To: design team
Subject: kick-off, lower-limb rehabilitation exoskeleton

Clinics that retrain people after a stroke or a spinal injury have asked our dealers for a lower-limb exoskeleton in which a patient can practise standing, sitting and walking. We plan 100 a year. Dealers' technicians will fit and repair it.

**Patients**
- Up to 100 kg and 1.52 to 1.93 m tall, 360 to 410 mm across the hips and up to 1,000 mm round the trunk. They wear their own shoes and balance with crutches.
- They come across sideways from a wheelchair, and can't lift a leg over anything.

**Movement**
- Walking at 1.5 km/h on dry, level indoor floors.
- Powered hips, from 15 degrees back to 110 forward, and powered knees, from straight to 110 degrees. Each gives 120 N m for a few seconds in rising from a chair.
- The ankle yields 8 degrees each way. The therapist can change its resistance while the patient stands.

**Loads**
- 120 N m at any hip, knee or ankle.
- In rising, 1,000 N forward from the two shins together and 1,000 N back from the two thighs.
- A therapist behind the patient may catch him with one hand, at 625 N.

**Safety**
- The patient's legs must not fold if power fails. The therapist needs a stop within reach. IEC 80601-2-78 applies.

**Supply and size**
- 48 V, one hour's use per charge, batteries changed without tools.
- No more than 30 kg with batteries.
- Set for the broadest patient, with its feet straight ahead, it passes an 800 mm doorway.

We have a machine shop, printers and an assembly room. Our usual suppliers cover castings, mouldings, sheet metal, extrusions, composites, springs, plating, sewn goods, circuit boards, motors and bearings.

The designer's answer:

**What the patient asks of each joint**

Rising from a chair sets the strength, at 120 N m per joint. A limp leg of a 100 kg patient weighs on the hip like 7 kg at the foot. Held straight out at the longest setting that is 7 × 9.81 × 1.05 = 72 N m. Rising still governs if the machine's own leg adds less than 48 N m, which is yet to be summed.

Walking sets the speed. At 1.5 km/h a 0.6 m step takes 1.44 s. If the knee bends 66 degrees and straightens again in that time, it peaks near 144 deg/s. I specify 200 deg/s at the knee and 150 at the hip.

**Keeping the hip thin beside a wheelchair**

The obvious drive is a motor and reducer on the joint's own axis. The motor is 26 mm long over its windings. With a reducer, an encoder and walls it comes to about 60 mm, just where armrests and hands pass. I put the motor at the end of a ball screw instead. The screw pushes a yoke along a rail, and two links turn a 45 mm crank. The case is then 40 mm thick at the joint, and the 63 mm motor cowl sits above the hip or ahead of the thigh.

The screw has 3 mm lead. At 1.75 N m peak and 85 % efficiency it pushes with 0.85 × 2π × 1.75 / 0.003 = 3.1 kN. The crank's effective arm changes with angle:

| Joint position | Arm, mm | Peak, N m |
|---|---|---|
| Hip 20 degrees back | 29.9 | 93 |
| Hip at 90 | 37.7 | 117 |
| Knee straight | 24.3 | 76 |
| Knee at 90 | 39.3 | 120 (limited by the controller) |

The torque is there when the patient leaves the seat and fades as the knee straightens, when his weight comes over the joint. But the brief asks 120 N m in rising, so the knee motors need a peak of 1.75 × 120 / 76 = 2.8 N m and the hip motors 1.75 × 120 / 114 = 1.85, with servo drives to match. Neither sum has a margin on the 85 %, which is to be measured before the motors are ordered.

An outside load of 120 N m at the fully bent knee puts 5.0 kN on the screw. The screw is rated at 6.5 kN static and its thrust bearings at 7. The rail is closer to its limit. At the hip's full 135 degrees the links stand so far aslant that 120 N m would press the carriage sideways with 4.7 kN, against 5.9 kN static. The force acts 2.5 mm off the carriage's middle, and with the 12 N m of tilt the carriage is past its rating there. At 110 degrees, the most that the brief asks, it is 3.0 kN. So the hip's flexion stop must come in to an angle that the carriage bears, or the carriage must grow.

Metal stops end each travel, and rubber pads cushion the last degrees. The pivot shaft sits in both cheeks of a fork, so the lid carries load too. Two or three dowels place it, and their holes and the pivot bore are finished in one set-up to 0.02 mm.

**Ankles without motors**

A powered ankle would hang another drive of about 2.4 kg on the foot. That alone costs the hip 2.4 × 9.81 × 0.97 = 23 N m with the leg held out. Two springs at 28.5 mm from the axis, each resisting one way, give 1.9 N m a degree. A knob beside the heel drives a wedge of 1 in 3 under both. Its 11 turns lift the spring seats 3 mm and raise the torque at which the ankle starts to yield from 2 to about 13 N m.

**One machine for short and tall**

The thigh telescope sets hip to knee from 373 to 473 mm, about 0.245 of the patient's height. The shank sets from 344 to 494 mm. Both keep 60 mm of overlap at their longest. The hip blocks slide on two 20 mm bars through the spine, which gives 324 to 456 mm between the pads.

At 120 N m the 22 mm thigh rod sees about 130 MPa at its keyway, and the 20 mm shank rod about 170. At the widest setting the hip torque becomes a couple of 1.74 kN on bars 69 mm apart. At a lever of 95 mm that bends each bar at 210 MPa. All of these are 7075-T6. Steel bars alone would add 1.1 kg.

For the transfer, a hinge 56 mm below each hip axis lets the whole leg swing outward by 91 degrees. A fixed leg would have to be stepped over. A hook latches the hinge shut.

**When the power goes**

Each knee screw carries a spring-applied 2 N m brake. Through the screw it holds 2 × 2π / 0.003 = 4.2 kN, or about 100 N m at the knee's weakest angle. The hips have none and go free, so the therapist must steady the trunk by the two handles. He can't be sure to hold a folding patient, so each hip screw must carry a 2 N m brake too, which holds 125 N m at the hip's weakest angle. The knee brakes must hold 2.5 N m, which makes about 125 N m at that knee angle. The hip brakes need a hand release, or a patient locked at hips and knees couldn't be sat down. They also make the hip motors 32 mm longer, so the hip blocks must stop at 360 mm between the pads, before a cowl strikes the battery.

The stop button stands on top of the spine. Its two contacts open both channels of the drives' safe torque off, and one also drops the main contactor. A drum that turns with the shank keeps the knee's slot closed to fingers. The hip's slot is still open where crank and links swing out of it, and must get a guard.

Each pack holds 48 V × 5 Ah, so two allow a mean of 480 W for an hour. They slide down dovetail rails and click in.

**Making a hundred a year**

That number doesn't carry injection moulds or casting dies. Frames, cranks and the spine are milled from solid, with inside corners mostly of 3.2 mm radius or more. The thigh rods and the bars are turned; the shank rods, in one piece with the ankles' rockers, are milled. The drives' face panels and the spine's rear panel are phenolic laminate, routed to shape. Cowls and most covers are printed, and the motor cowls can be slotted for air because use is indoors and dry. Bent sheet parts are 5052 or 6061, and the soft goods are cut and sewn. Motors, screws, rails, bearings, brakes, encoders, connectors and cells are bought.

**Leads that follow every setting**

Each knee's 13 mm harness hangs in a bight ahead of the hip block, which pays out for wide hips and long thighs. I estimate about 40 mm to spare at the worst setting, to be tried on the first build. It plugs in under a cover at the knee and comes off whole. The hip lead has its own bight of 180 mm, of which the widest setting takes 130.

**Building and repairing it**

The linkage is assembled outside its frame and laid in. Screw, thrust bearings and motor follow from the top, then the lid and pivot shaft. The spine is fitted out by itself, takes the hip blocks, and the legs are hung on from hip to foot. Each side's battery follows its leg, and the trunk's soft goods come last. A hatch between the handles uncovers fuses and board plugs.

**Check against the brief**

- 100 kg: worked into the loads below; to be tested.
- Height: met for the legs by the telescopes; the shoulder straps' fit on short and tall trunks is to be tested. Hip breadth: met, 324 to 456 mm. With the hip brakes it starts at the 360 asked, and the cowls' clearance to the batteries is to be checked there.
- Trunk of 1,000 mm: met; the wrap still overlaps by 50 mm at 1,120.
- Own shoes: open bindings with a ratchet strap; to be tested on real shoes.
- Sideways transfer: met in geometry; to be tested with patients.
- 1.5 km/h: to be tested; 200 deg/s is specified against 144 needed.
- Hip travel: met, 20 back to 135 forward. Knee: met, 0 to 130.
- 120 N m in rising: missed slightly at the seated hip (117, and 114 with the trunk bent forward), and by more at the knee, both near straight (76) and bent to 110 degrees (101). Whether the new motors keep up their peak for a few seconds is to be tested.
- Ankle: met, 11 degrees each way with its rest angle in the middle. Two screws can shift that angle by 3 degrees, and the 8 asked still remain on the shorter side. Stops at 10 degrees would leave only 7 there. Resistance changed while standing: met.
- 120 N m on the structure: the rods and bars hold a single load, at 210 MPa or less against about 480 at yield, but their fatigue is still to be calculated. The hip's rail holds up to the 110 degrees asked, but not at 135. The sole plate is the weak spot, at an estimated 290 MPa; to be tested.
- 1,000 N at shins and thighs: to be tested. I expect about 210 MPa at a countersink in the thigh cuff.
- 625 N on a handle: the handle holds. At a lever of 59 mm it sees 56 MPa, against about 240 at yield, even if one of its legs takes it all. That leg's M6 screw then carries 625 × 59 / 9 = 4.1 kN, and in A2-70 it yields at 9. Whether the wrap passes the pull to the trunk without slipping is to be tested.
- Power failure: missed, with the knees held to about 100 N m and the hips free; to be tested with IEC 80601-2-78 once the new brakes are in. Stop within reach: met, with its cap 43 mm above the handles. The rest of IEC 80601-2-78 isn't shown: its risk analysis and tests must be done before release.
- 48 V: met. One hour: to be tested. Battery change without tools: met.
- 30 kg: I aimed at 27, but the pieces add up to an estimated 29.4. As drawn it is inside the limit with little left; to be weighed. Two hip brakes of 0.35 kg make it 30.1, which misses the limit. The motors, now 0.2 kg each, and the knee brakes add 0.4 more if they grow with their torque. So 0.5 kg and whatever the servo drives and hip guards add must be saved elsewhere.
- 800 mm doorway: met, about 700 at the feet with both legs set 4 degrees outward.

Two more trade-offs stay open. With the hip fully bent the harness lies at about 40 mm radius, three times its diameter, so it must be fine-stranded cores loose in a soft rubber sleeve. The ankle springs are highly stressed, so they are shot-peened; their fatigue life has to be calculated before they are ordered.

The model that follows still has the weaker motors and servo drives, 2 N m brakes at the knees only and hip blocks that close to 324 mm. The brakes and motors hold up its release: room for them under the cowls, and a way out for the hip brakes' hand release, are still to be worked out. The hip's guard, and its new stop or carriage, aren't in the model yet either.

design.py (build123d, millimetres) builds the pieces and their assembly, and ends with product, the parts list, where each made piece names the folder of its shop programs. Part 1 of 5:

FILE: design.py
"""Gait-training exoskeleton with driven hips and knees and sprung ankles.

+x is rearward, -y the wearer's left. Leg pieces are drawn for the left leg, with y = 0 in the leg's middle plane and -y outboard.
Outlines are lists of corners, (a, b) or (a, b, radius).
"""
import math
from collections import defaultdict, namedtuple
from contextlib import contextmanager
from functools import cache

from build123d import *


ADD, CUT, KEEP = Mode.ADD, Mode.SUBTRACT, Mode.INTERSECT
REAR, FORE, IN, OUT, UP, DOWN = (1, 0, 0), (-1, 0, 0), (0, 1, 0), (0, -1, 0), (0, 0, 1), (0, 0, -1)
BOTH = (-1, 1)


def turn(angle, a, b, *radius):
    """A corner turned anticlockwise about the origin."""
    c, s = math.cos(math.radians(angle)), math.sin(math.radians(angle))
    return (a * c - b * s, a * s + b * c, *radius)


def symmetric(half):
    """An outline from its half at a > 0."""
    return half + [(-a, *rest) for a, *rest in reversed(half)]


# ---- Threads and screws (ISO 261, ISO 273 medium, ISO 4762, ISO 7380, ISO 10642)
PITCH = {2.5: 0.45, 3: 0.5, 4: 0.7, 5: 0.8, 6: 1, 8: 1.25, 10: 1.5, 16: 1, 20: 1.5, 24: 1.5}
CLEAR = {2.5: 2.9, 3: 3.4, 4: 4.5, 5: 5.5, 6: 6.6, 8: 9}
CAP_HEAD = {2.5: 4.5, 3: 5.5, 4: 7, 5: 8.5, 6: 10, 8: 13}
HEX_KEY = {2.5: 1.5, 3: 2, 4: 2.5, 5: 3, 6: 4, 8: 5, 10: 6}
SUNK_HEAD = 2.24  # times the thread
LEAD_IN, PRESS = 0.4, 0.03
SLIT, SAW_D = 1.5, 100
CORNER, DEEP_CORNER = 3.2, 5.2  # inside corners of milled outlines; the second where they are over 30 deep

# ---- Skeleton, as set for this wearer
LEG_Y, HIP_Z, KNEE_Z, ANKLE_Z = 188, 990, 553, 95
KNEE_BEND, STANCE = 3, {"left": 0, "right": 6.5}
SHANK = (KNEE_Z - ANKLE_Z) / math.cos(math.radians(KNEE_BEND))
WIDTH_RANGE, ABDUCTION_RANGE, SWING_RANGE, ROTATION_RANGE = (0, 66), (-2, 4), (0, 91), (-5, 30)  # 324 to 456 between the hip pads
HIP_RANGE, KNEE_RANGE, ANKLE_SWING = (-20, 135), (-KNEE_BEND, 130 - KNEE_BEND), 11
THIGH_RANGE, SHANK_RANGE = (-64, 36), (-115, 35)  # for wearers of 1.52 to 1.93 m

# ---- Drives: origin on the joint's axis, z along the ball screw
HIP_LEAN, KNEE_LEAN = 21, -6
CASE_HALF, ROOM_HALF, PANEL = 20, 16, 2
NOSE, CRANK, CRANK_HALF, CRANK_EYE = 20, 45, 9.5, 10.5
LINK_T, LINK_EYE, LINK_WIDE, LINK_PIN, LINK_PLAY = 4, 8, 11, 8, 0.2
LINK_Y = CRANK_HALF + LINK_PLAY + LINK_T / 2
JOINT_BEARING, THRUST_BEARING, NEEDLE_BEARING = (20, 26, 12), (10, 26, 8), (10, 14, 12)  # HK2012, 7000, HK1012
PIVOT_CAP, PIVOT_HEAD, PIVOT_END, PIVOT_KEY, CAP_SPIGOT = 26, 1.5, 16, (8, 6), (11, 2.5)
HUB_NOSE, WASHER_T, WASHER_PILOT, END_PLAY = 32, 1, 1, 0.1
HUB_HALF = ROOM_HALF - WASHER_T - END_PLAY / 2
SCREW_D, SCREW_LEAD, NUT_D, NUT_LONG, NUT_NOSE, NUT_THREAD = 12, 3, 22, 18, 5.5, 16
YOKE_LOW, YOKE_TOP, YOKE_SEAT, YOKE_FOOT = -4.5, 9.5, 15, 3
RAIL_SEAT, CARRIAGE_LONG, CARRIAGE_Z = 28, 45.4, 2.5  # miniature rail 12, long carriage
CARRIAGE_HOLES = [(y, CARRIAGE_Z + z) for y in (-10, 10) for z in (-10, 10)]
FOOT_ENDS, HEADROOM = (-22.5, 17), 26.5  # of the yoke, from its trunnions
ARM_SLOPE = math.degrees(math.acos((NOSE - CRANK_EYE) / CRANK))
STOP_PAD, PAD_PROUD, PAD_AT, STOP_LAND = (7, 18, 5), 1.2, 30, (38, 44.5)  # the extension stop's pad and land, along the flank of the crank's arm
PAD_SEAT, ANVIL = STOP_PAD[2] - PAD_PROUD, (13, 18)  # the flexion stop, on the ball screw's line
RAIL_HALF, RAIL_LEDGE, RELIEF_D, RELIEF_IN = 6, 2, 11, 3.8
LID_DOWEL, DOWEL_PLAY, DOWEL_POSITION = 5, 0.03, 0.02  # pressed into the frame, a slip fit in the lid; the zone that holds each hole's axis
SPOT_FACE_X, SPOT_FACE = 116, 13  # a flat in the hip frame's sloping back, on which the drill for the top rail screw starts
# the motor, measured up from the frame's top
NUT_WAY, THRUST_Z, NIP, CAN_FOOT, MOTOR_SCREW_Z, HOUSING_TOP, CAN_TOP, LID_TOP = 23, -3, 0.4, 7, 13.5, 17.5, 58, 59.5
THRUST_TOP, SCREW_COLLAR, JOURNAL = THRUST_Z + 2 * THRUST_BEARING[2], (14, 2.5), 8
CAN_D, STATOR_D, STATOR_Z, STACK, ROTOR_BORE, HUB_FLOOR = 54, 50, 26, 18, 26, 32
MOTOR_RATED, MOTOR_PEAK, JOINT_PEAK = 0.54, 1.75, 120  # N m; the controller limits the joints
KEY_Z, KEY_LONG, KEY_W = 19, 10, 2  # DIN 6885
MOTOR_SCREWS = [turn(a, 19, 0) for a in (35, 145, 215, 325)]
CAN_SCREW_Z, CAN_SCREW_ANGLES = (14, 55), (70, 180, 290)
BRAKE_LONG, BRAKE_SCREWS = 32, [turn(a, 21, 0) for a in (0, 120, 240)]
ENCODER_LONG, ENCODER_SCREWS = 7, [(0, -12), (0, 12)]
LEAD_HOLE_Z, SENSOR_LEAD_X, SENSOR_LEAD_Y = 48, 85, ROOM_HALF - 1.1
CAN_LEDGE = 2  # the can stands on it, and the hip sensor's lead leaves the frame under it
OIL_HOLE, FOOT_LEAD_WAY = (5, 21), (-20, 43)  # a screw shuts the first, by the hip's thrust washer; the second passes the knee's stop, upright
COWL_R, COWL_WALL, COWL_PLAY, VENT_PITCH, VENT_WIDE = 31, 2, 0.2, 9.5, 2.6


def hip(*corner):
    """A corner given upright, in the hip drive's leaning frame."""
    return turn(HIP_LEAN, *corner)


def knee(*corner):
    return turn(KNEE_LEAN, *corner)


# room: takes the corners of the extension stop and of the anvil, and the height of the roof. link_way: how far down the anvil is thinned to pass between the links.
Drive = namedtuple("Drive", "name way offset top link bow crank travel thread rail rail_screws brake outline room link_way face window inlay lid_screws dowels panel_screws cowl_screws plug")
DRIVES = {
    "Hip": Drive(
        "Hip", way=1, offset=63, top=156, link=100, bow=6, crank=15, travel=HIP_RANGE, thread=144, rail=(-9, 148.5), rail_screws=(-2, 23, 98), brake=0,
        outline=[(-12, -16), (18, -40, 5), (58, -31, 30), (82, -34, 14), (101, -12, 14), (101, hip(123, 38)[1], CORNER), hip(146, 38), (hip(146, 111)[0], 156), (37, 156), (37, 67, 20), (27, 47, 10), (-12, 16)],
        room=lambda stop, anvil, high: [(42, 138, 5.5), (50.3, 138, 2), (50.3, high, 5.5), (91, high), *anvil, (anvil[-1][0], -17, DEEP_CORNER), (46, -45), (-40, -60), (-40, 30), (2, 32), (5, 25), (11, 27.5), *stop, (42, 60, 20)], link_way=-8,
        face=[(4, 50), (20, 8, 12), (66, -40), (140, -50), (140, 170), (4, 170)],
        window=[(50, 50, 6), (85, 50, 6), (85, 132, 6), (50, 132, 6)],
        inlay=[(45, 44, 8), (90, 44, 8), (90, 137, 8), (45, 137, 8)],
        lid_screws=[(96, 6), (96, 36), (112, 90), (97, 128), (63, -25)], dowels=[(96, 16), (98, 86), (29, 40.5)],
        panel_screws=[(30, 39.5), (110, 89), (78, -27), (96, 26)], cowl_screws=[(40.5, 143), (96, 140)], plug=(72, 77)),
    "Knee": Drive(
        "Knee", way=-1, offset=68, top=220, link=158, bow=-4, crank=45 - KNEE_BEND, travel=KNEE_RANGE, thread=120, rail=(77.5, 211.5), rail_screws=(92.5, 142.5, 192.5), brake=BRAKE_LONG,
        outline=[(-12, -16), (-101, 52, 12), (-101, 220), (-38, 220), (-38, 204, 5), knee(-15, 200, 2), knee(-15, 47, CORNER), knee(15, 13)],
        room=lambda stop, anvil, high: [(-96, high), (-45, high, 5.5), (-45, 196, 6), knee(-26, 193, 5.5), knee(-26, 50, 6), *stop[:0:-1], knee(-13, 33.2), knee(-13, 42, DEEP_CORNER), knee(40, 42), (60, -60), (-40, -40), (-73, 20), (-64, 42, 2), (-78, 54, 6), (anvil[-1][0], 80, 8), *anvil[::-1]], link_way=62,
        face=[knee(-47, 40, 6), knee(-47, 166, 6), knee(-54, 174, 6), knee(-54, 240), (-120, 240), (-120, 20), knee(-80, 38, 6)],
        window=[(-88, 86, 6), (-48, 86, 6), (-48, 172, 6), (-88, 172, 6)],
        inlay=[(-93, 81, 8), (-36, 81, 8), (-25, 192, 8), (-93, 192, 8)],
        lid_screws=[knee(-20.5, 56), knee(-20.5, 140), knee(-20.5, 192), (-91, 54), (-70, 37)], dowels=[knee(-20.5, 100), (-81, 45)],
        panel_screws=[(-95, 58), knee(-53, 120), knee(-54, 50)], cowl_screws=[(-97.5, 214), (-98.5, 182)], plug=(-62, 124)),
}
# cowls: where the barrel leaves the skirt, reaches its full size and ends; the radii of its flank and crown; the skirt; the first vent and their count; the dowel between the halves
Cowl = namedtuple("Cowl", "tip full end flank crown skirt vent vents dowel")
COWLS = {
    "Hip": Cowl(107, 165, 232, 900, 10, [(34.8, 95, 2), (70, 94, 90), hip(145, 68, 2), hip(145, 114, 2), (34.8, 158.5, 3)], 122, 9, (41, 224)),
    "Knee": Cowl(186, 240, 336, 1600, 22, [(-103.2, 172, 2), (-72, 172, 30), (-35.8, 206, 6), (-35.8, 222.5, 3), (-103.2, 222.5, 3)], 243, 6, (-68, 330)),
}
DUCT = [(80, 166, 2), (107, 166, 4), (107, 229, 8), (80, 229, 2)]
DUCT_HALF, DUCT_HOLE = 14, (99, 180)
COWL_RIB = (255, 259)  # inside the knee cowl, on the motor can
PLUG_D, PLUG_LONG, SOCKET_LONG, PLUG_NOSE, COUPLING_Z = 23, 48, 32, (18, 14), 135  # the drives' round connectors, shell size 23
SOCKET_THREAD, SOCKET_FLANGE, SOCKET_DEEP, PLUG_LATCH = 24, 3, 22, (-7, -5)  # their panel sockets, and the groove that the plug latches in
COUPLING_Y = -CASE_HALF - PLUG_D / 2
PLUG_HOLE, GROMMET, MOTOR_GROMMET, SHANK_GROMMET, ANKLE_GROMMET = 14, 9, 7.5, 5.5, 12
# the harness cover and clip on the knee drive, upright
CHANNEL_X, CHANNEL_Z, CHANNEL_SCREWS, CHANNEL_HOLE, EAR_T, HEAD_WAY = -30.5, (70, 197), [(-19.5, 80), (-13, 126)], 180, 2.4, 5.4
CLIP_AT, CLIP_LEAN, CLIP_SCREWS, HARNESS_D, HARNESS_Y = (-59, 189), 20, [(-12.5, -7), (-12.5, 7)], 13, -31

# ---- Pelvis, in the product's frame
BLOCK_X, BLOCK_Y, BLOCK_TOP, BLOCK_CROWN = (148, 180), (-205, -75), 1100, 11
ABDUCTION_Y, ABDUCTION_Z, ABDUCTION_FACE, BARREL_X, BARREL_R, BLOCK_R = -187, 1010, 134, 135.5, 16.5, 22
FRAME_BACK, LUG_Y, LUG_Z, LUG_D, LUG_X = 146, -184, 1058, 12, (132, 172)
BAR_X, BAR_Z, BAR_D, BAR_HALF = 164, (1012, 1081), 20, 173
LOCK_Y, LOCK_Z, LOCK_BAR_D, LOCK_BAR_HALF, LOCK_FLAT = -112, 1042, 12, 186, 3.5
SHAFT_D, SHAFT_THREAD, SHAFT_COLLAR, SHAFT_BLEND, SHAFT_KEY, SHAFT_RELIEF = 20, 18, (30, 5), 1.2, (10, 10), (17.7, 4.5, 2)  # relief: diameter, width, radius
BUSH_X, SHAFT_END, ABDUCTION_CAP = ABDUCTION_FACE + SHAFT_COLLAR[1] + 1.6, BLOCK_X[1] + 1.6 - ABDUCTION_FACE, 30
SETTER_LONG, SETTER_TRAVEL = 12, [(LUG_Z - ABDUCTION_Z) * math.sin(math.radians(-a)) for a in ABDUCTION_RANGE[::-1]]
NIPPLE_Y, SPRING_FLOOR_Y, SIDE_PLATE_T, SIDE_PLATE_Z = -152, -150, 6, 1032
SIDE_SCREWS = [(x, z) for x in (155, 173) for z in (1039, 1075)] + [(164, 1090)]
BLOCK_COVER_SCREWS = [(-90, 1062), (-140, 1027)]
CAP_SCREWS = [turn(a, 7.5, 0) for a in (0, 120, 240)]

# ---- Thigh, from the hip's axis
HINGE_Y, HINGE_Z, HINGE_R, HINGE_PIN, KNUCKLE_HALF, HINGE_PLAY = -7.5, -56, 8, 8, 15.5, 0.2
HINGE_X, HINGE_GAPS = (-27, 9), [(-20, -13), (-5, 2)]
KNUCKLE_FOOT, KNUCKLE_BOSS, BOSS_Z, HINGE_LAND = -129, 20, (-112, -72), 5
STUB_D, STUB_TOP, STUB_MOUTH, ROD_BLEND, HEAD_GAP = 22, -87, 1.5, 2, 0.5
STUB_LOCK, STUB_LOCK_LONG, STUB_LOCK_Z = 6, 35, -93
UNSCREWED = 360 * (STUB_LOCK_LONG + 1) / PITCH[STUB_LOCK]
KEEPER, KEEPER_SEAT, KEEPER_Z, WINDOW_FLOOR, WINDOW_WIDE = 6, 8.5, -103.5, 5, 14
KNUCKLE_POCKET, KNUCKLE_SLOT = (-84, -70), (-15.5, -95)
KNUCKLE = [(HINGE_X[0], HINGE_Z + HINGE_R), (HINGE_X[0], -86, 30), (-15, -112, 25), (-15, KNUCKLE_FOOT), (15, KNUCKLE_FOOT), (15, -94, 25), (HINGE_X[1], -72, 25), (HINGE_X[1], HINGE_Z + HINGE_R)]
LATCH_PIN, LATCH_SHANK, LATCH_PIVOT, LATCH_Y, LATCH_T, LATCH_WALL, LATCH_SEAT, LATCH_SWING = 9.5, 8, (-18, -82), 14.5, 8, -9, (7, 15.5, -104), 11.5
LATCH_FLOOR = LATCH_Y - LATCH_T / 2 - 0.2
# The catch's ledge is undercut by 2 degrees to the hook's swing, so that load draws the hook in.
CATCH = [(-30, -56.1), (-21.5, -54.3, 1.6), (-21.5, -48.2, 1.6), (-30, -48.2)]
LATCH = [(-36, -48.5, 4), (-27.5, -48.5), (-22.8, -53), (-22.8, -54.38), (-27.6, -55.4, 0.5), (-27.05, -62), (-27.05, -68, 3), (-10, -74, 7), (-10, -89, 6), (-20, -93, 2), (-20, -128), (-26, -124), (-26, -112, 10), (-28, -92, 10), (-36, -72, 8)]
THIGH_ROD, ROD_HEAD, COLLAR_Z, THIGH_ROD_END = 22, 27, (-172, -148), -333
CUFF_Y, CUFF_T, CUFF_Z, CUFF_SCREWS, COLLAR_SCREW_X = 20.5, 6, (-208, -136), [(x, z) for x in (-16, 2) for z in (-166, -154)], 21.5
CUFF_SLOT, CUFF_SLOTS_AT, THIGH_STRAP_Z, THIGH_STRAP_DROP = (8, 55), (33.5, CUFF_Y + 80.5), (-198, -146), 30  # the strap's slots, at x behind and at y in front
# the sleeve on the knee frame, from the knee's axis. Its top is flat, and the cuff's collar keeps one place, just above it at the shortest setting
SOCKET_Z, CLAMP_Z, GUIDE_D, GUIDE_TOP, THIGH_CLAMP, THIGH_KEY_Z, EAR_HALF = (42, 69), (158, 200), 25, 163, (21.5, 189), 170, 10
SLIT_END, THIGH_SCALE, SHANK_SCALE = 157, (-278, -168), (85, 245)
KEYWAY, KEYWAY_DEEP, TICK_PITCH, TICK_DEEP, SCALE_FLAT = 5.1, 2.5, 5, 0.3, 0.8

# ---- Shank, from the knee's axis
CRANK_FOOT, CRANK_BLOCK, CRANK_SIDE, CRANK_FRONT, CRANK_STEP = -56, 13.9, 15.2, -24, -47
SHUTTER_R, SHUTTER_HALF, SHUTTER_WALL, SHUTTER_PLAY, SHUTTER_EDGES = 59.5, 15.7, 1.6, 0.5, (120, 150)  # where its tongue and its full width begin, in degrees
GUARD_HALF, GUARD_LIP, GUARD_EAR, GUARD_SCREWS = 22.5, 246, 10, [(-23.8, -1.7), (-55, 22.2)]  # in the knee drive's frame; the lip in degrees
GUARD = [(0, 0), (-60, 40), knee(-77, 25), knee(-44, -60.5, 58), knee(18.5, -60.5, 22), knee(18.5, -12)]
GUARD_ROOM = [(0, 0), (-60, 40), knee(-74, 26), knee(-56, -23)]
SHUTTER_SCREW, LEAD_EXIT_Z, SLEEVE_KEY_Z, SLEEVE_SLIT = (-20, 0, CRANK_STEP - 2.5), -26.5, -38, 3.2
SLEEVE_D, SPIGOT_D, SLEEVE_Z, SLEEVE_TAPER, SHANK_ROD = 27, 24, (-222, -30), 8, 20
SHIN_COLLAR_Z, SHIN_TAB_HALF, SHIN_TAB_SCREWS = (-136, -90), 10, [(-24, -126), (-24, -100)]
SHIN_X, SHIN_T, SHIN_TIP, SHIN_STEP, CALF_Y, CALF_STRAP_Z = -70, 8, 103, (58, -120), 87, (-80, -141)
SHIN_SCREWS = [(CALF_Y + y, -109) for y in (-7, 7)]
HEAD_Z, HEAD_HALF, SHANK_CLAMP, SHANK_KEY_Z = (-256, -200), 14.5, (18, -227), -212
SHANK_HEAD = [(-16, HEAD_Z[1]), (-16, -236, 40), (-12.5, HEAD_Z[0]), (12.5, HEAD_Z[0]), (14, -245, 8), (38, -229, 14), (16, HEAD_Z[1])]
SHANK_ROD_TOP, FLARE_Z, FLARE_R, FLARE_ANGLE, NECK_HALF = 298, 72, 24, 60, 15  # from the ankle's axis
LEAD_GROOVE, LEAD_GROOVE_Y = 3.1, 5
KEY_FLAT, KEY_FLAT_Z = 0.7, 115  # keeps the keyway's edges off the sleeve's bore

# ---- Ankle and foot, from the ankle's axis
TREAD_T, SOLE_T, INSOLE_T, TRACK_T = 5, 6, 3, 1
SOLE_TOP = TREAD_T + SOLE_T - ANKLE_Z
ANKLE_FOOT = SOLE_TOP + TRACK_T
ANKLE_HALF, ANKLE_NOSE, ROCKER_HALF, ROCKER_ARM, ROCKER_LAND, ROCKER_LOW, ANKLE_PIN = 15, 29, 9, 40, 5, -8, 10
ANKLE_FLOOR = turn(-ANKLE_SWING, ROCKER_ARM, ROCKER_LOW)[1]
FOOT_LEAD_HOLE = (7.5, -1, ANKLE_FLOOR)
ANKLE = [(-45, ANKLE_FOOT, 2), (69, ANKLE_FOOT, 4), (49, 5, 8), (ANKLE_NOSE, 5, CORNER), (20, ANKLE_NOSE, 26), (-20, ANKLE_NOSE, 26), (-ANKLE_NOSE, 2, CORNER), (-45, 2, 3)]
ANKLE_SCREWS = [(-22, 3), (22, 3), (40, -1), (-41.5, -30), (52, -30), (-41.5, -66), (-5, -71), (64, -78.5), (-41, -4), (36, -78)]
BUMPER, BUMPER_AT = (68, 7, 3), (-4, -78)
KNOB_LEAN = math.degrees(math.atan2(ANKLE[1][0] - ANKLE[2][0], ANKLE[2][1] - ANKLE_FOOT))
KNOB_WAY, KNOB_AT = Vector(REAR).rotate(Axis.Y, -KNOB_LEAN), Vector(ANKLE[1][0], 0, ANKLE_FOOT) + Vector(0, 0, 29).rotate(Axis.Y, -KNOB_LEAN)
# Each spring stands under a captive cap and resists one way only, with 1.9 N m a degree. The knob pushes a wedge under both: its 11 turns raise the torque
# at which the ankle begins to give from 2 to 13 N m, and so the stiffness over a step's 5 degrees from 2.3 to 4.5 N m a degree
KNOB_LONG, KNOB_WALL, KNOB_OUT = 16, 7.2, 1.6
WEDGE_HALF, WEDGE_PLAY, WEDGE_SLOPE, WEDGE_TOP, WEDGE_LUG, RAMP = 4, 0.2, 1 / 3, -71.5, (41.8, -54.5), (-12, 3)  # the ramps' ends, from the springs, with the knob run home
WEDGE_BACK, WEDGE_TRAVEL = KNOB_OUT / KNOB_WAY.X, (KNOB_LONG - KNOB_WALL) / KNOB_WAY.X
ANKLE_SPRING_X, SPRING_BORE, SPRING_ROOF, SPRING_DISC_T, SPRING_PILOT, SEAT_PEG, CAP_BOSS = 28.5, 26, -11.5, 2.5, (14.4, 3), 7, (10, 2)
SEAT_Z = WEDGE_TOP - (RAMP[1] + WEDGE_BACK) * WEDGE_SLOPE + SEAT_PEG
ANKLE_SPRING = (25, 5, SPRING_ROOF - SPRING_DISC_T - SEAT_Z)  # outside, wire, fitted length; shot-peened, with ground ends
REST_SCREW, REST_THREAD_TOP, SOLE_LEAD_Y = (6, 16), 7, -9.5  # two screws in the rocker set the rest angle, by 3 degrees each way
ABDUCTION_SPRING, LATCH_SPRING = (8, 1.4, SPRING_FLOOR_Y - LUG_Y - LUG_D / 2), (6, 1.1, 27)
FOOT_BOARD, FOOT_BOARD_Z, FOOT_BOARD_Y, FOOT_BOARD_HOLES = (28, 38), -46, 3, [(0, -15), (0, 15)]
SOLE_SCREWS = [(x, y) for x in (-11, 11) for y in (-9.5, 9.5)]
FOOT_Y, HEEL_X, HEEL_R = 70, 72, 36
SOLE = [(-48, -18, 5), (37, -18, 5), (37, 17, 20), (HEEL_X, 37, HEEL_R), (HEEL_X, 118, HEEL_R), (-40, 118, 100), (-150, 130, 150), (-232, 116, 42), (-232, 30, 42), (-140, 6, 150), (-76, 10, 50)]  # the ankle's tab blends into the sole
SENSOR_X, SENSOR_D, SENSOR_T = (-165, 28), 40, 1.5
BINDING_X, BINDING_HALF, BINDING_T, BUCKLE_AT, BUCKLE_SCREWS = -80, 56, 3, (10, 40), (-6, 6)
STRIP, STRIP_Y, STRIP_SCREWS, BUCKLE_PLATE = (58, 14, 3), 41, (-18, 18), (20, 28, 1.5)  # they clamp the bindings' cloth
BINDING_SCREWS = [(x, s * STRIP_Y) for x in STRIP_SCREWS for s in BOTH]
BUCKLE_BASE, LADDER_HALF, LADDER_T, LADDER_TEETH = 4, 7, 2, range(20, 51, 3)
HEEL_WALL, HEEL_HIGH, HEEL_HALF, HEEL_FLANGE_X, HEEL_SCREWS = 4, 45, 38, 50, [(56, y) for y in (-27, -9, 9, 27)]  # flange and screws

# ---- Back unit, in the product's frame
SPINE_X, SPINE_Z, SPINE_HALF, WAIST_HALF, SPINE_WALL, SPINE_FLOOR = (144, 192), (968, 1495), 72, 62, 7, 3
SPINE = symmetric([(WAIST_HALF, SPINE_Z[0], 3), (WAIST_HALF, 1130, 10), (SPINE_HALF, 1148, 10), (SPINE_HALF, SPINE_Z[1], 10)])
COOLER_Z, COOLER_X, GROOVES, GROOVE_PITCH, GROOVE_WIDE, GROOVE_DEEP = (1170, 1258), (181, 195), 17, 6.4, 4.2, 7
REAR_PANEL = symmetric([(WAIST_HALF, SPINE_Z[0], 3), (WAIST_HALF, 1100, 20), (SPINE_HALF, 1128, 20), (SPINE_HALF, COOLER_Z[0] - 0.3, 1)])
REAR_SCREWS = [(s * y, z) for s in BOTH for y, z in ((56, 978), (56, 1026), (56, 1062), (56, 1100), (58, 1134), (68, 1158), (22, 973))]
COOLER_SCREWS = [(s * 68, z) for s in BOTH for z in (1180, 1248)]
FLANK_SCREWS, UPPER_FLANK_SCREWS = [(164, 982), (180, 992)], [(180, 1153)]
LIP_SCREWS, REAR_VENTS = [(-31, 1163), (31, 1163)], [(-23, 1072), (23, 1072)]
COVER_SCREWS = [(s * y, z) for s in BOTH for y, z in ((67.5, 1268), (67.5, 1395), (58, 1490))]
SOUND_HOLES = [(y, 1398) for y in range(22, 43, 5)]
SWITCH_HOLE = (8.6, 13.6)
COVER_X, SWITCH_Z, HIP_LEAD = 207, 1116, (163, 1164.5)
GLAND_X, GLAND_Z, GLAND_HOLE, GLAND_PLATE, GLAND_SCREWS = 170, 1113.5, 25, (38, 27, 2), [(-14, -9), (14, 9)]
HATCH_HALF, HATCH_Z, HATCH_T, HATCH_LEDGE, HATCH_SCREWS, INSERT = 52, (1271, 1482), 3, 4, [(y, z) for y in (-16, 16) for z in (1277, 1474)], (4.6, 5.7)
HATCH_HOLE = 3.6  # ISO 273 coarse, for screws that stand far apart in two prints
SERVO, SERVO_AT, SERVO_SCREWS = (14, 52, 34), [(y, z) for y in (-29, 29) for z in (1195, 1233)], (-22, 22)
BOARD_X, BOARD_T = 153, 1.6
CONTACTOR, CONTACTOR_Z, CONTACTOR_SCREWS, LUG_T = (30, 30, 34), 1124, [(0, -22), (0, 22)], 3.5
RESISTOR, RESISTOR_Z, RESISTOR_SCREWS, CUT_OUT, CUT_OUT_Z = (8, 70, 40), 1047, [(-40, -10), (40, 10)], (16, 8), 1059
POWER_BOARD, POWER_BOARD_Z, POWER_BOARD_HOLES = (104, 130), 1335, [(a, b) for a in (-46, 46) for b in (-59, 0, 59)]
MAIN_BOARD, MAIN_BOARD_Z, MAIN_BOARD_HOLES = (100, 56), 1432, [(a, b) for a in (-45, 45) for b in (-23, 23)]
HANDLE_Y, HANDLE_T, HANDLE_Z, HANDLE_EDGE, HANDLE_SINK, BAR_SCREW_Y = 63, 16, (1322, 1463), 6, 30, 56
HANDLE = [(SPINE_X[1], 1313), (254, 1313, 40), (261, 1472, 50), (SPINE_X[1], 1472), (SPINE_X[1], 1454), (241, 1454, 31), (236, 1331, 22), (SPINE_X[1], 1331)]
CAP_LOW, BOTTOM_SCREWS, BUTTON_AT = 924, [(165, -40), (165, 40)], (176, 35)
YOKE_SCREWS, STRAP_Y, LIFTER_Y, LIFTER_Z, LIFTER_SCREW_Z = [(163, -15), (163, 15)], 66, 53, 1541, 1529
CONTROLLER, CONTROLLER_AT, CONTROLLER_TILT, SCREEN, SCREEN_Z, STEP_BUTTON_Z = (20, 100, 78), (214, 0, 1468), 5, (76, 52), 10, -26  # its lower edge leaves 95 of the handles free
CONTROLLER_SCREWS, DOCK_SCREWS = [(y, z) for y in (-44, 44) for z in (-33, 33)], [(-30, 1445), (30, 1445)]
BATTERY_X, BATTERY_Y, BATTERY_Z, BATTERY_WALL, BATTERY_LID = (145, 194), (-167, -72.5), (1191, 1480), 2.5, 2
BATTERY_PLACE = Pos(BATTERY_X[1], 0, BATTERY_Z[0]) * Rot(0, -90, 0)  # the case is drawn lying on its back
GRIP_Z, GRIP_END, GRIP_DEEP = (1319, 1358), -100, 6
BATTERY_SCREWS = [(-160, 1473), (-80, 1473), (-160, 1300), (-80, 1198), (-128, 1199)]
DOVETAIL_X, DOVETAIL_Z, DOVETAIL, DOVETAIL_SCREWS, DOVETAIL_PLAY = 169, (1200, 1420), (12, 22, 5), (1215, 1290, 1365), 0.3  # root, crest, height
DETENT_AT, STRIKE, STRIKE_HOLE, STRIKE_RAMP = (152.5, 1208), (10, 24, 2), 5.2, (0.3, 20)  # the ramp's edge and angle
STRIKE_LOW = BATTERY_Z[0] - DETENT_AT[1]
CONTACT_HALF, CONTACT_T, CONTACT_Z, CONTACT_SCREW, CONTACT_LEADS, CONTACT_LONG = 5.5, 6, 1444, -19, (-10, 7), (23.5, 12)  # screw, leads and lengths from the socket's mouth
LEAD_SLOT = (6, 8)  # wide, and how far it rises from the plug: its lead passes over the cells to the protection board
CELL_D, CELL_LONG, CELL_Y, CELL_Z, CELLS = 18.4, 65, -120, 1224, (2, 13)  # 18650
BACK_PLATE_T, BACK_PAD_T, BACK_SCREWS = 3, 12, [(s * y, z) for s in BOTH for y, z in ((56, 990), (56, 1125), (68, 1190), (68, 1250), (68, 1350), (68, 1410))]
BELT_Z, BELT_Y, BELT_T, LOOP_X, LOOP = (1160, 1216), 142, 2, 38, (18, 52, 3)
WRAP_X, WRAP_T = SPINE_X[0] - BACK_PLATE_T, 5
WRAP_SCREWS = [(s * 38, z) for s in BOTH for z in (1100, 1180, 1258, 1350)]
SHOULDER_Z = 1478
SHOULDER_SCREWS = [(s * STRAP_Y, SHOULDER_Z) for s in BOTH]
TAPE, WEBBING_T, LACE_R = 4, 2, 2  # hook-and-loop tape, both halves; the webbing and its turn round a ladder-lock's bar
LOOP_Y = BELT_T + TAPE / 2
JOG_R, JOG_ANGLE = 12, 35  # the wrap's inner flap steps in behind the outer one
JOG = (WRAP_T + TAPE - 2 * JOG_R * (1 - math.cos(math.radians(JOG_ANGLE)))) / math.sin(math.radians(JOG_ANGLE))
JOG_LONG = 2 * JOG_R * math.sin(math.radians(JOG_ANGLE)) + JOG * math.cos(math.radians(JOG_ANGLE))


def laced(way):
    """Webbing's steps round the bar of a ladder-lock and back down onto itself; way 1 turns to the left."""
    out, home = (LACE_R + WEBBING_T, LACE_R)[::way]
    return [(out, 180 * way), WEBBING_T, (out, 50 * way), WEBBING_T, (home, -50 * way)]


def dropping(z):
    """An edge of the thigh strap, which falls toward the back of the thigh."""
    return [(-50, z), (50, z, 20), (122, z - THIGH_STRAP_DROP, 20), (250, z - THIGH_STRAP_DROP)]


# ---- Bent sheet and straps. The path lies in the plane and the thickness to its left; a step is a length, or (radius, degrees to the left).
# span: from and to along the plane's normal. trim: a plane and the outline, seen square to it, that the edges follow.
Band = namedtuple("Band", "plane start heading steps thickness span trim", defaults=[None])
BANDS = {
    "Thigh cuff": Band(Plane.XY, (46, CUFF_Y + CUFF_T), 180, [68, (57, -90), 30], CUFF_T, (-205, -123), (Plane((0, 0, 0), (-1, 1, 0), (1, 1, 0)), [(-14.5, CUFF_Z[0], 6), (134.5, CUFF_Z[0], 6), (134.5, CUFF_Z[1], 6), (-14.5, CUFF_Z[1], 6)])),
    "Thigh strap": Band(Plane.XY, (94 + TAPE, CUFF_Y + 67), 90, [25, (58 + TAPE, 90), 63, (61, 90), 9, (6, 180), 9, (51, -90), 61, (52, -90), 50, (42, -90), 9, (3, -180), 25, (12, 40), 4.5, (41, 40)], 3, (-280, -100),
                        (Plane((0, 0, 0), (1, 1, 0), (1, -1, 0)), dropping(THIGH_STRAP_Z[0]) + dropping(THIGH_STRAP_Z[1])[::-1])),
    "Thigh tape": Band(Plane.XY, (91 + TAPE, CUFF_Y + 69), 90, [23, (55 + TAPE, 90), 4], TAPE, (-25, 25)),
    "Shin shell": Band(Plane.XY, (-14, 61), 180, [8, (48, 90), 26, (48, 90), 8], 3, (-180, -56)),
    "Shin pad": Band(Plane.XY, (-12, 58), 180, [10, (45, 90), 26, (45, 90), 10], 8, (-186, -52)),
    "Calf strap": Band(Plane.XY, (-22 - (48 + TAPE) * math.sin(math.radians(60)), 37 + TAPE / 2), 60, [(48 + TAPE, -60), 26, (61 + TAPE / 2, -180), 26, (48, -60)], 3, (-27, 27)),
    "Calf tape": Band(Plane.XY, (-14, 61 + TAPE), 180, [8, (48 + TAPE, 58)], TAPE, (-19, 19)),
    "Shoe binding": Band(Plane.YZ, (15, 0), 0, [33, (8, 90), 42, (50, 90), 12, (50, 72)], BINDING_T, (-30, 30)),
    "Binding tab": Band(Plane.YZ, (-BINDING_HALF, 60), 270, [52, (8, 90), 33], BINDING_T, (-30, 30)),
    "Ladder strap": Band(Plane.YZ, (6, 100 + LADDER_T), 180, [12, (50 + LADDER_T, 55), 16.5, (22, 35), 36], LADDER_T, (-LADDER_HALF, LADDER_HALF)),
    "Torso wrap": Band(Plane.XY, (41, BELT_Y - WRAP_T - TAPE), 180, [56, (90 - WRAP_T - TAPE, 90), 98 - JOG_LONG, (JOG_R, -JOG_ANGLE), JOG, (JOG_R, JOG_ANGLE), 6, (90, 90), 76, (80, 90), 124, (80, 90), 76, (90, 90), 76], WRAP_T, (1065, 1400), (Plane.XZ, [(-120, 1000), (150, 1000), (150, 1390), (100, 1360, 60), (62, 1300, 60), (55, 1255, 15), (-120, 1255)])),
    "Wrap tape": Band(Plane.XY, (39, BELT_Y - WRAP_T), 180, [54, (90 - WRAP_T, 90), 74], TAPE, (1080, 1240)),
    "Torso belt": Band(Plane.XY, (-105, 52), 90, [(90, -90), 45, (LOOP_Y, 180), 45, (90 + 2 * LOOP_Y, 55)], BELT_T, (-21, 21)),
    "Belt tape": Band(Plane.XY, (10, BELT_Y + BELT_T + TAPE), 180, [25, (90 + BELT_T + TAPE, 48)], TAPE, (-19, 19)),
    "Seat pad": Band(Plane.XY, (SPINE_X[0] - BACK_PLATE_T - 35, -75 - 70 * math.sin(math.radians(60))), 30, [(70, 60), 150, (70, 60)], 10, (922, 998), (Plane.YZ, symmetric([(134, 926, 25), (134, 1010)]))),
    "Shoulder strap": Band(Plane.XZ, (WRAP_X, 1420), 90, [76, (40, 62), 124.5, (75, 98), 60, (150, 28), 98], 5, (-27, 27)),
    "Chest strap": Band(Plane.XZ, (-106.6, 1197), 90, [96, (50, 8), 86, *laced(1), 78, (45.5, -8), 50], WEBBING_T, (-12.5, 12.5)),
    "Lifter strap": Band(Plane.XZ, (149, 1521), 90, [18, (4, 90), 38, (20, -28), 50, *laced(-1), 29, (20, 28), 60], WEBBING_T, (-12.5, 12.5)),
    "Strap yoke": Band(Plane.XZ, (170, SPINE_Z[1] + 3), 180, [19, (4, -90), 50], 3, (-90, 90), (Plane.YZ, symmetric([(27, 1480), (27, 1512, 4), (71, 1521, 6), (71, 1549, 6)]))),
}


# ================================================================ sketches and features
def shape(corners):
    """A sketch through the corners, rounded where they name a radius."""
    runs = []
    for before, here, after in zip(corners[-1:] + corners[:-1], corners, corners[1:] + corners[:1]):
        p = Vector(*here[:2])
        if len(here) == 2:
            runs.append([p])
            continue
        a, b = (Vector(*before[:2]) - p).normalized(), (Vector(*after[:2]) - p).normalized()
        half = math.acos(a.dot(b)) / 2
        reach = here[2] / math.tan(half)
        runs.append([p + a * reach, p + (a + b).normalized() * here[2] * (1 / math.sin(half) - 1), p + b * reach])
    with BuildSketch() as sketch:
        with BuildLine():
            for run, following in zip(runs, runs[1:] + runs[:1]):
                if len(run) == 3:
                    ThreePointArc(*run)
                if (following[0] - run[-1]).length > 1e-6:
                    Line(run[-1], following[0])
        make_face()
    return sketch.sketch


def box(a0, a1, b0, b1, *radius):
    return shape([(a0, b0, *radius), (a1, b0, *radius), (a1, b1, *radius), (a0, b1, *radius)])


def discs(d, *centres):
    with BuildSketch() as sketch:
        with Locations(*(centres or [(0, 0)])):
            Circle(d / 2)
    return sketch.sketch


def slots(long, wide, centres, rotation=0):
    with BuildSketch() as sketch:
        with Locations(*centres):
            SlotOverall(long, wide, rotation=rotation)
    return sketch.sketch


def sector(start, end):
    """What lies between two angles about the origin."""
    return shape([(0, 0), *[turn(start + (end - start) * k / 3, 100, 0) for k in range(4)]])


def hexagon(across, rotation=0):
    with BuildSketch() as sketch:
        RegularPolygon(across / 2, 6, major_radius=False, rotation=rotation)
    return sketch.sketch


def side(sketch, y0, y1, mode=ADD):
    """Extrudes a sketch of (x, z) from y0 to y1."""
    extrude(Plane.XZ.offset(-y0) * sketch, y1 - y0, dir=IN, mode=mode)


def plan(sketch, z0, z1, mode=ADD):
    """Extrudes a sketch of (x, y) from z0 to z1."""
    extrude(Plane.XY.offset(z0) * sketch, z1 - z0, dir=UP, mode=mode)


def back(sketch, x0, x1, mode=ADD):
    """Extrudes a sketch of (y, z) from x0 to x1."""
    extrude(Plane.YZ.offset(x0) * sketch, x1 - x0, dir=REAR, mode=mode)


def spun(corners, x=0, mode=ADD):
    """Revolves an outline of (radius, z) about the upright through x."""
    revolve(Pos(x, 0, 0) * (Plane.XZ * shape(corners)), Axis((x, 0, 0), UP), mode=mode)


def ring(bore, outside, z0, z1, edge=0.0):
    """A ring or rod about z, its outer edges chamfered."""
    r = outside / 2
    rim = [(r - edge, z0), (r, z0 + edge), (r, z1 - edge), (r - edge, z1)] if edge else [(r, z0), (r, z1)]
    spun([(bore / 2, z0), *rim, (bore / 2, z1)])


def on_x(x, points):
    return [(x, y, z) for y, z in points]


def on_y(y, points):
    return [(x, y, z) for x, z in points]


def on_z(z, points):
    return [(x, y, z) for x, y in points]


def drilled(mouths, way, d, depth, sink=0.0):
    """Holes from the mouths along way; sink is the diameter of a 90 degree countersink."""
    with Locations(*[Plane(p, z_dir=way) for p in mouths]):
        Cylinder(d / 2, depth, align=(Align.CENTER, Align.CENTER, Align.MIN), mode=CUT)
        if sink:
            Cone(sink / 2, d / 2, (sink - d) / 2, align=(Align.CENTER, Align.CENTER, Align.MIN), mode=CUT)


def ahead(mouths, way):
    return [Vector(p) - Vector(way) * LEAD_IN for p in mouths]


def seats(mouths, way, d, depth):
    """Bores of H7 with a lead-in."""
    drilled(ahead(mouths, way), way, d, depth + LEAD_IN, d + 4 * LEAD_IN)


def sunk(mouths, way, thread, depth):
    drilled(mouths, way, CLEAR[thread], depth, SUNK_HEAD * thread)


def tapped(mouths, way, thread, depth, pitch=None):
    """Blind threads, with the core hole two and a half pitches deeper."""
    pitch = pitch or PITCH[thread]
    drilled(ahead(mouths, way), way, thread - pitch, LEAD_IN + depth + 2.5 * pitch)
    drilled(ahead(mouths, way), way, thread, LEAD_IN + depth)


def rounded_bar(corners, half, radius, where=lambda middle: True):
    """A side outline, 2 x half thick, with the edges of its faces rounded; where picks them by their middles."""
    with BuildPart() as bar:
        side(shape(corners), -half, half)
        fillet([e for face in bar.faces().filter_by(Axis.Y) for e in face.edges() if where(e @ 0.5)], radius)
    return bar.part


def rounded_column(corners, half, radius, faces=BOTH):
    """A rounded bar whose top and bottom ends stay square."""
    low, top = (pick(z for _, z, *_ in corners) for pick in (min, max))
    return rounded_bar(corners, half, radius, lambda p: low + 0.01 < p.Z < top - 0.01 and round(p.Y / half) in faces)


def band_path(band):
    """The edges of a band's path, in its plane's coordinates."""
    at, heading, edges = Vector(*band.start), band.heading, []
    for step in band.steps:
        if isinstance(step, tuple):
            radius, angle = step
            spoke = Vector(*turn(heading, 0, -math.copysign(radius, angle)))
            middle, end = (at - spoke + spoke.rotate(Axis.Z, a) for a in (angle / 2, angle))
            edges.append(Edge.make_three_point_arc(at, middle, end))
            heading += angle
        else:
            end = at + Vector(*turn(heading, step, 0))
            edges.append(Edge.make_line(at, end))
        at = end
    return edges


def bent(name):
    """Sheet of one thickness along the path of that name."""
    band = BANDS[name]
    low, high = band.span
    faces = [band.plane.offset(low) * Face.extrude(edge, (0, 0, high - low)) for edge in band_path(band)]
    if band.trim:
        view, corners = band.trim
        keep = Solid.extrude((view.offset(-500) * shape(corners)).face(), view.z_dir * 1000)
        faces = [kept for face in faces for kept in (face & keep).faces()]
    add(Solid.thicken(Shell(faces), band.thickness))


def mirrored(part):
    """The right-hand piece to a left-hand one."""
    with BuildPart() as other:
        add(part)
        mirror(about=Plane.XZ, mode=Mode.REPLACE)
    return other.part


def crank_pin(drive):
    x, z = turn(drive.crank, CRANK, 0)
    return drive.way * x, z


def yoke_height(drive):
    x, z = crank_pin(drive)
    return z + math.sqrt(drive.link**2 - (drive.offset - drive.way * x) ** 2)


def rail_wall(drive):
    """How far the outside of the rail's wall lies from the ball screw."""
    return 101 - drive.offset


def stroke_ends(drive):
    """The yoke's height at full flexion and at full extension."""
    return [yoke_height(drive._replace(crank=drive.crank - end)) for end in drive.travel[::-1]]


def on_flank(drive, out, off, *radius):
    """A corner, given along and off the flank of the crank's arm at full extension."""
    x, *rest = turn(drive.crank - drive.travel[0] + ARM_SLOPE, NOSE + off, -out, *radius)
    return (drive.way * x, *rest)


def shelf_height(drive):
    """Of the pad into which the yoke's foot sinks."""
    return stroke_ends(drive)[0] + FOOT_ENDS[0] - PAD_SEAT


def ticks(z0, z1):
    return [z0 + TICK_PITCH * k for k in range(1, int((z1 - z0) / TICK_PITCH))]


def engraved(face, z0, z1):
    """The ticks of a scale on the flat at y = face."""
    deep = math.copysign(TICK_DEEP, face)
    vees = [shape([(face - deep, z), (face + deep, z - 2 * TICK_DEEP), (face + deep, z + 2 * TICK_DEEP)]).face() for z in ticks(z0, z1)]
    back(Sketch(vees), -abs(face), abs(face), CUT)


def keyway(rod, way, z, travel):
    """The groove in which the key screw at z runs; its ends are the telescope's stops."""
    floor = way * (rod / 2 - KEYWAY_DEEP)
    back(slots(travel[1] - travel[0] + KEYWAY, KEYWAY, [(0, z + sum(travel) / 2)], 90), *sorted((floor, way * rod)), CUT)


# ================================================================ hip and knee drives
def drive_outline(drive, y0, y1):
    side(shape(drive.outline), y0, y1)
    side(discs(2 * NOSE), y0, y1)

def drive_frame_features(drive):
    """What both frames share: the room for the linkage with its two stops, the panel's recess, and the seats of pivot, motor, rail and lid."""
    x, web = drive.way * drive.offset, PANEL - CASE_HALF
    wall, (flexed, extended), half = x + drive.way * RAIL_SEAT, stroke_ends(drive), drive.way * ANVIL[0] / 2
    low, high, face = shelf_height(drive), extended + HEADROOM, flexed + YOKE_LOW
    stop = [on_flank(drive, PAD_AT + s * (STOP_PAD[0] / 2 + 2.2), PAD_SEAT, DEEP_CORNER) for s in BOTH] + [on_flank(drive, out, 0) for out in STOP_LAND]
    side(shape(drive.room(stop, [(wall, low), (x + half, low, DEEP_CORNER), (x + half, face), (x - half, face)], high)), -ROOM_HALF, ROOM_HALF, CUT)
    for ends in ((-CASE_HALF, -ANVIL[1] / 2), (ANVIL[1] / 2, ROOM_HALF)):
        side(box(x - LINK_EYE - 2, x + LINK_EYE + 2, drive.link_way, face + 5, CORNER), *ends, CUT)
    side(box(wall, wall - drive.way * RAIL_LEDGE, low, high), -ROOM_HALF, -RAIL_HALF)  # the shoulder that lays the rail parallel to the screw
    side(discs(RELIEF_D, *[(wall - drive.way * RELIEF_IN, z) for z in (low + RELIEF_IN, high - RELIEF_IN)]), -ROOM_HALF, ROOM_HALF, CUT)
    side(shape(drive.face), -CASE_HALF, web, CUT)
    side(shape(drive.window), web, -ROOM_HALF, CUT)
    seats([(0, -CASE_HALF, 0)], IN, JOINT_BEARING[0], CASE_HALF - ROOM_HALF)
    seats([(x, 0, drive.top)], DOWN, THRUST_BEARING[1], -THRUST_Z)
    drilled([(x, 0, drive.top)], DOWN, NUT_WAY, 12)
    drilled([(x + a, b, drive.top) for a, b in MOTOR_SCREWS], DOWN, 4, 20)
    sunk([(x + drive.way * rail_wall(drive), 0, z) for z in drive.rail_screws], (-drive.way, 0, 0), 4, rail_wall(drive) - RAIL_SEAT)
    tapped(on_y(ROOM_HALF, drive.lid_screws), OUT, 3, 7)
    tapped(on_y(ROOM_HALF, drive.cowl_screws), OUT, 2.5, 6.5)
    seats(on_y(ROOM_HALF, drive.dowels), OUT, LID_DOWEL - PRESS, 8)
    tapped(on_y(web, drive.panel_screws + drive.cowl_screws), IN, 2.5, 5)


@cache
def make_hip_frame_left():
    drive, forward = DRIVES["Hip"], on_y(0, [hip(-1, 0)])[0]
    shaft, y = ABDUCTION_Z - HIP_Z, ABDUCTION_Y + LEG_Y
    with BuildPart() as frame:
        drive_outline(drive, -CASE_HALF, ROOM_HALF)
        boss = [(95, 30), (101, 30), (101, hip(110, shaft - 15)[1], CORNER), hip(ABDUCTION_FACE, shaft - 15, 2), hip(ABDUCTION_FACE, 38, CORNER), hip(140, 38), hip(125, 50)]
        side(shape(boss), y - SHAFT_COLLAR[0] / 2, ROOM_HALF)
        drive_frame_features(drive)
        back(slots(2 * SPOT_FACE, SPOT_FACE, [(0, drive.rail_screws[-1] + SPOT_FACE / 2)], 90), SPOT_FACE_X, SPOT_FACE_X + SPOT_FACE, CUT)
        drilled([(drive.offset + rail_wall(drive), 0, drive.rail_screws[-1])], REAR, 10.5, 25)
        tapped(on_y(y, [hip(ABDUCTION_FACE, shaft)]), forward, SHAFT_D, SHAFT_THREAD + 2.3)
        seats(on_y(y, [hip(ABDUCTION_FACE, shaft)]), forward, SHAFT_D, 1)
        drilled(on_y(-CASE_HALF, [OIL_HOLE]), IN, 2.5, CASE_HALF - ROOM_HALF)
        side(slots(20, 3.4, [(SENSOR_LEAD_X, drive.top - 4)], 90), ROOM_HALF - 2.2, ROOM_HALF, CUT)  # for the joint sensor's lead
        seats(on_y(LUG_Y + LEG_Y, [hip(FRAME_BACK, LUG_Z - HIP_Z)]), forward, LUG_D - PRESS, FRAME_BACK - LUG_X[0])
    return frame.part


def clip_place():
    return Pos(CLIP_AT[0], HARNESS_Y, CLIP_AT[1]) * Rot(0, CLIP_LEAN, 0) * Rot(0, 0, 90)


@cache
def make_knee_frame_left():
    drive, upright = DRIVES["Knee"], Rot(0, -KNEE_LEAN, 0)
    (x, z), (lug_x, lug_z) = THIGH_CLAMP, CHANNEL_SCREWS[1]
    clip_screws = [(clip_place() * Pos(p)).position for p in on_x(0, CLIP_SCREWS)]
    with BuildPart() as sleeve:  # the thigh telescope's socket and clamp
        plan(shape([(-20, -ROOM_HALF), (16, -ROOM_HALF, 10), (16, ROOM_HALF, 10), (-20, ROOM_HALF)]), *SOCKET_Z)
        side(shape([(-20, SOCKET_Z[1]), (0, SOCKET_Z[1]), (0, CLAMP_Z[0]), (16, CLAMP_Z[0]), (16, CLAMP_Z[1]), (-30, CLAMP_Z[1]), (-30, 196), (-20, 196)]), -ROOM_HALF, ROOM_HALF)
        side(box(-15, 30, SOCKET_Z[1], CLAMP_Z[0], CORNER), -ROOM_HALF, ROOM_HALF, CUT)
        plan(box(-60, 16, -ROOM_HALF, ROOM_HALF, ROOM_HALF - EAR_HALF), 0, 300, KEEP)
        side(shape([(14, z - 16), (16, z - 16), (16, z - 11, CORNER), (x + 7.5, z - 11, 9), (x + 7.5, CLAMP_Z[1], 9), (14, CLAMP_Z[1])]), -EAR_HALF, EAR_HALF)
        seats([(0, 0, CLAMP_Z[1])], DOWN, THIGH_ROD, CLAMP_Z[1] - GUIDE_TOP)
        side(slots(120, SAW_D, [(SAW_D / 2 + 4, SLIT_END + 60)], 90) & box(0, 50, 0, 300), -SLIT / 2, SLIT / 2, CUT)
        drilled([(x, -EAR_HALF, z)], IN, 6, 2 * EAR_HALF)
        drilled([(x, -EAR_HALF, z)], IN, CLEAR[6], EAR_HALF)
        drilled([(16, 0, THIGH_KEY_Z)], FORE, 5, 8)
    with BuildPart() as frame:
        drive_outline(drive, -CASE_HALF, ROOM_HALF)
        add(upright * sleeve.part)
        side(shape([knee(lug_x + b, lug_z + a, *radius) for a, b, *radius in symmetric([(14, -4), (14, -2), (9, -2, CORNER), (3, 3.5, 3)][::-1])]), -CASE_HALF, -ROOM_HALF)  # for the harness cover
        drive_frame_features(drive)
        side(slots(28, 2 * CORNER, [knee(*FOOT_LEAD_WAY)], -30), ROOM_HALF - 3.6, ROOM_HALF, CUT)
        drilled(on_y(0, [knee(0, SOCKET_Z[0] - 4)]), on_y(0, [knee(0, 1)])[0], GUIDE_D, GUIDE_TOP + 4 - SOCKET_Z[0])
        drilled(on_y(0, [knee(0, SOCKET_Z[0])]), on_y(0, [knee(0, 1)])[0], GUIDE_D - 0.25, GUIDE_TOP + 0.6 - SOCKET_Z[0])  # the reamer stops short
        drilled(on_y(-CASE_HALF, [knee(CHANNEL_X, CHANNEL_HOLE)]), IN, GROMMET, 4)  # leads from the harness cover
        tapped(on_y(-CASE_HALF, [knee(*CHANNEL_SCREWS[0])]), IN, 2.5, 5)
        drilled(on_y(-CASE_HALF, [knee(lug_x, lug_z), *GUARD_SCREWS, *[knee(p.X, p.Z) for p in clip_screws]]), IN, 2.5, CASE_HALF - ROOM_HALF)
    return frame.part


def drive_lid(drive):
    """The inboard cheek of the fork, which closes the frame."""
    with BuildPart() as lid:
        drive_outline(drive, ROOM_HALF, CASE_HALF)
        side(shape(drive.inlay), CASE_HALF - PANEL, CASE_HALF, CUT)
        side(shape(drive.window), ROOM_HALF, CASE_HALF, CUT)
        seats([(0, ROOM_HALF, 0)], IN, PIVOT_END, CASE_HALF - ROOM_HALF)
        seats(on_y(ROOM_HALF, drive.dowels), IN, LID_DOWEL + DOWEL_PLAY, CASE_HALF - ROOM_HALF)
        sunk(on_y(CASE_HALF, drive.lid_screws), OUT, 3, CASE_HALF - ROOM_HALF)
        drilled(on_y(CASE_HALF, drive.cowl_screws), OUT, CLEAR[2.5], CASE_HALF - ROOM_HALF)
    return lid.part


@cache
def make_hip_lid_left():
    return drive_lid(DRIVES["Hip"])


@cache
def make_knee_lid_left():
    with BuildPart() as lid:
        add(drive_lid(DRIVES["Knee"]))
        drilled(on_y(CASE_HALF, GUARD_SCREWS), OUT, 2.5, CASE_HALF - ROOM_HALF)
    return lid.part


def inset(corners, by):
    with BuildSketch() as sketch:
        add(shape(corners))
        offset(amount=-by)
    return sketch.sketch


def drive_panel(drive):
    with BuildPart() as panel:
        side(shape(drive.outline), -PANEL / 2, PANEL / 2)
        side(inset(drive.face, 0.3), -PANEL / 2, PANEL / 2, KEEP)
        drilled(on_y(-PANEL / 2, drive.panel_screws + drive.cowl_screws), IN, CLEAR[2.5], PANEL)
        drilled(on_y(-PANEL / 2, [drive.plug]), IN, PLUG_HOLE, PANEL)
    return panel.part


@cache
def make_hip_panel():
    return drive_panel(DRIVES["Hip"])


@cache
def make_knee_panel():
    return drive_panel(DRIVES["Knee"])


def drive_inlay(drive):
    with BuildPart() as panel:
        side(inset(drive.inlay, 0.3), -PANEL / 2, PANEL / 2)
    return panel.part


@cache
def make_hip_inner_panel():
    return drive_inlay(DRIVES["Hip"])


@cache
def make_knee_inner_panel():
    return drive_inlay(DRIVES["Knee"])


def cowl(name):
    """Half of a vented barrel over the motor, which runs out in a point on a flat skirt."""
    drive, c = DRIVES[name], COWLS[name]
    x, room = drive.way * drive.offset, CASE_HALF + COWL_PLAY
    face, past = room + COWL_WALL, COWL_R + 2

    def barrel(wall):
        r, low, belly = COWL_R - wall, c.tip - 5, (c.full + c.end - c.crown) / 2 + 3
        return [(0, low), (face - 1 - wall, low), (r - 0.4, c.full - 12, 160), (r + 0.6, belly, c.flank), (r - 0.4, c.end - wall, c.crown - wall), (0, c.end - wall)]

    with BuildPart() as hollow:
        spun(barrel(COWL_WALL), x)
        side(discs(9, c.dowel), -past, past, CUT)
        if name == "Knee":  # a hand that leans on the cowl bears on the can through this rib
            spun([(CAN_D / 2 + 0.1, COWL_RIB[0] + 1), (COWL_R, COWL_RIB[0]), (COWL_R, COWL_RIB[1]), (CAN_D / 2 + 0.1, COWL_RIB[1])], x, CUT)
    with BuildPart() as shell:
        add(rounded_bar(c.skirt, face, 1.5))
        spun(barrel(0), x)
        if name == "Hip":
            add(rounded_bar(DUCT, DUCT_HALF, 1.9))
            side(inset(DUCT, COWL_WALL), COWL_WALL - DUCT_HALF, DUCT_HALF - COWL_WALL, CUT)
            side(slots(16, 8, [DUCT_HOLE], 90), -DUCT_HALF, DUCT_HALF, CUT)
        else:
            drilled([(x, 0, drive.top + LEAD_HOLE_Z)], REAR, 8, past)
        add(hollow.part, mode=CUT)
        side(inset(drive.outline, -COWL_PLAY), -room, room, CUT)
        for k in range(c.vents):
            z = c.vent + k * VENT_PITCH
            long = 19 * min(1, (z - c.tip) / (c.full - c.tip))
            side(slots(long, VENT_WIDE, [(x + s * (long * 0.7 + 1), z) for s in BOTH]), -past, past, CUT)
        top = c.vent + c.vents * VENT_PITCH + 3
        for k, long in enumerate((20, 16)):
            side(slots(long, VENT_WIDE, [(x, top + 6 * k)]), -past, past, CUT)
        side(discs(CLEAR[2.5], *drive.cowl_screws), -past, past, CUT)
        drilled(on_y(-face, drive.cowl_screws), OUT, 5.5, 10)
        drilled(on_y(0, [c.dowel]), OUT, 3.3, 6)
        side(box(-200, 200, 0, 400), 0, past, CUT)
    return shell.part


@cache
def make_hip_cowl_left():
    return cowl("Hip")


@cache
def make_knee_cowl_left():
    return cowl("Knee")


@cache
def make_hip_plug():
    """The square boss on the hip panel, bonded on and centred by its stem."""
    with BuildPart() as plug:
        plan(box(-14, 14, -14, 14, 8), 0, 2.5)
        chamfer(plug.edges().group_by(Axis.Z)[-1], 1)
        ring(0, 21, 2.5, 3.3)
        ring(0, PLUG_HOLE - 0.5, -3.5, 1, 0.5)
        for angle in (45, -45):
            plan(slots(11, 2.6, [(0, 0)], angle), 1.3, 3.3, CUT)
    return plug.part


@cache
def make_knee_plug():
    with BuildPart() as plug:
        spun([(0, 0), (12, 0), (12, 1), (7, 6, 11), (0, 6)])
        ring(0, PLUG_HOLE - 0.5, -3.5, 1, 0.5)
    return plug.part


@cache
def make_yoke():
    """Takes the ball nut's nose (M16 x 1), rides on the carriage and carries the links on two trunnions. At full flexion it lands on the frame's anvil, under the trunnions."""
    foot, end = YOKE_SEAT - YOKE_FOOT, LINK_Y + LINK_T / 2
    with BuildPart() as yoke:
        side(shape([(-11, YOKE_LOW, 2), (foot, YOKE_LOW), (foot, YOKE_TOP), (-11, YOKE_TOP, 1)]), -CRANK_HALF, CRANK_HALF)
        side(box(foot, YOKE_SEAT, *FOOT_ENDS), -end, end)
        side(discs(LINK_PIN - 0.04), -end, end)
        chamfer(yoke.edges().filter_by(GeomType.CIRCLE).filter_by(lambda e: abs(e.center().Y) > end - 0.01), 0.3)
        side(discs(CORNER, *[(foot - CORNER / 2, z) for z in (YOKE_LOW, YOKE_TOP)]), -end, end, CUT)  # reliefs, so that the screw heads seat flat
        drilled([(0, 0, YOKE_TOP)], DOWN, SCREW_D + 1, YOKE_TOP - YOKE_LOW)
        tapped([(0, 0, YOKE_TOP)], DOWN, NUT_THREAD, NUT_NOSE + 1.6, 1)
        drilled(on_x(foot, CARRIAGE_HOLES), REAR, CLEAR[3], YOKE_FOOT)
    return yoke.part


def link(drive):
    """From the crank pin at the origin up to the yoke's trunnion, bowed to pass the pivot."""
    with BuildPart() as bar:
        with BuildSketch(Plane.XZ):
            with BuildLine(mode=Mode.PRIVATE):
                spine = ThreePointArc((0, 0), (drive.bow, drive.link / 2), (0, drive.link))
            SlotArc(spine, LINK_WIDE)
            with Locations((0, 0), (0, drive.link)):
                Circle(LINK_EYE)
        extrude(amount=LINK_T / 2, both=True)
        drilled([(0, -LINK_T / 2, 0)], IN, LINK_PIN, LINK_T)
        drilled([(0, -LINK_T / 2, drive.link)], IN, LINK_PIN + 2, LINK_T)
    return bar.part


@cache
def make_hip_link():
    return link(DRIVES["Hip"])


@cache
def make_knee_link():
    return link(DRIVES["Knee"])


@cache
def make_crank_pin():
    """The needles run on its middle; the links are pressed on its ends."""
    with BuildPart() as pin:
        ring(0, LINK_PIN + PRESS, -LINK_Y - LINK_T / 2, LINK_Y + LINK_T / 2, 0.3)
        ring(0, NEEDLE_BEARING[0], LINK_T / 2 - LINK_Y, LINK_Y - LINK_T / 2, 0.3)
    return pin.part
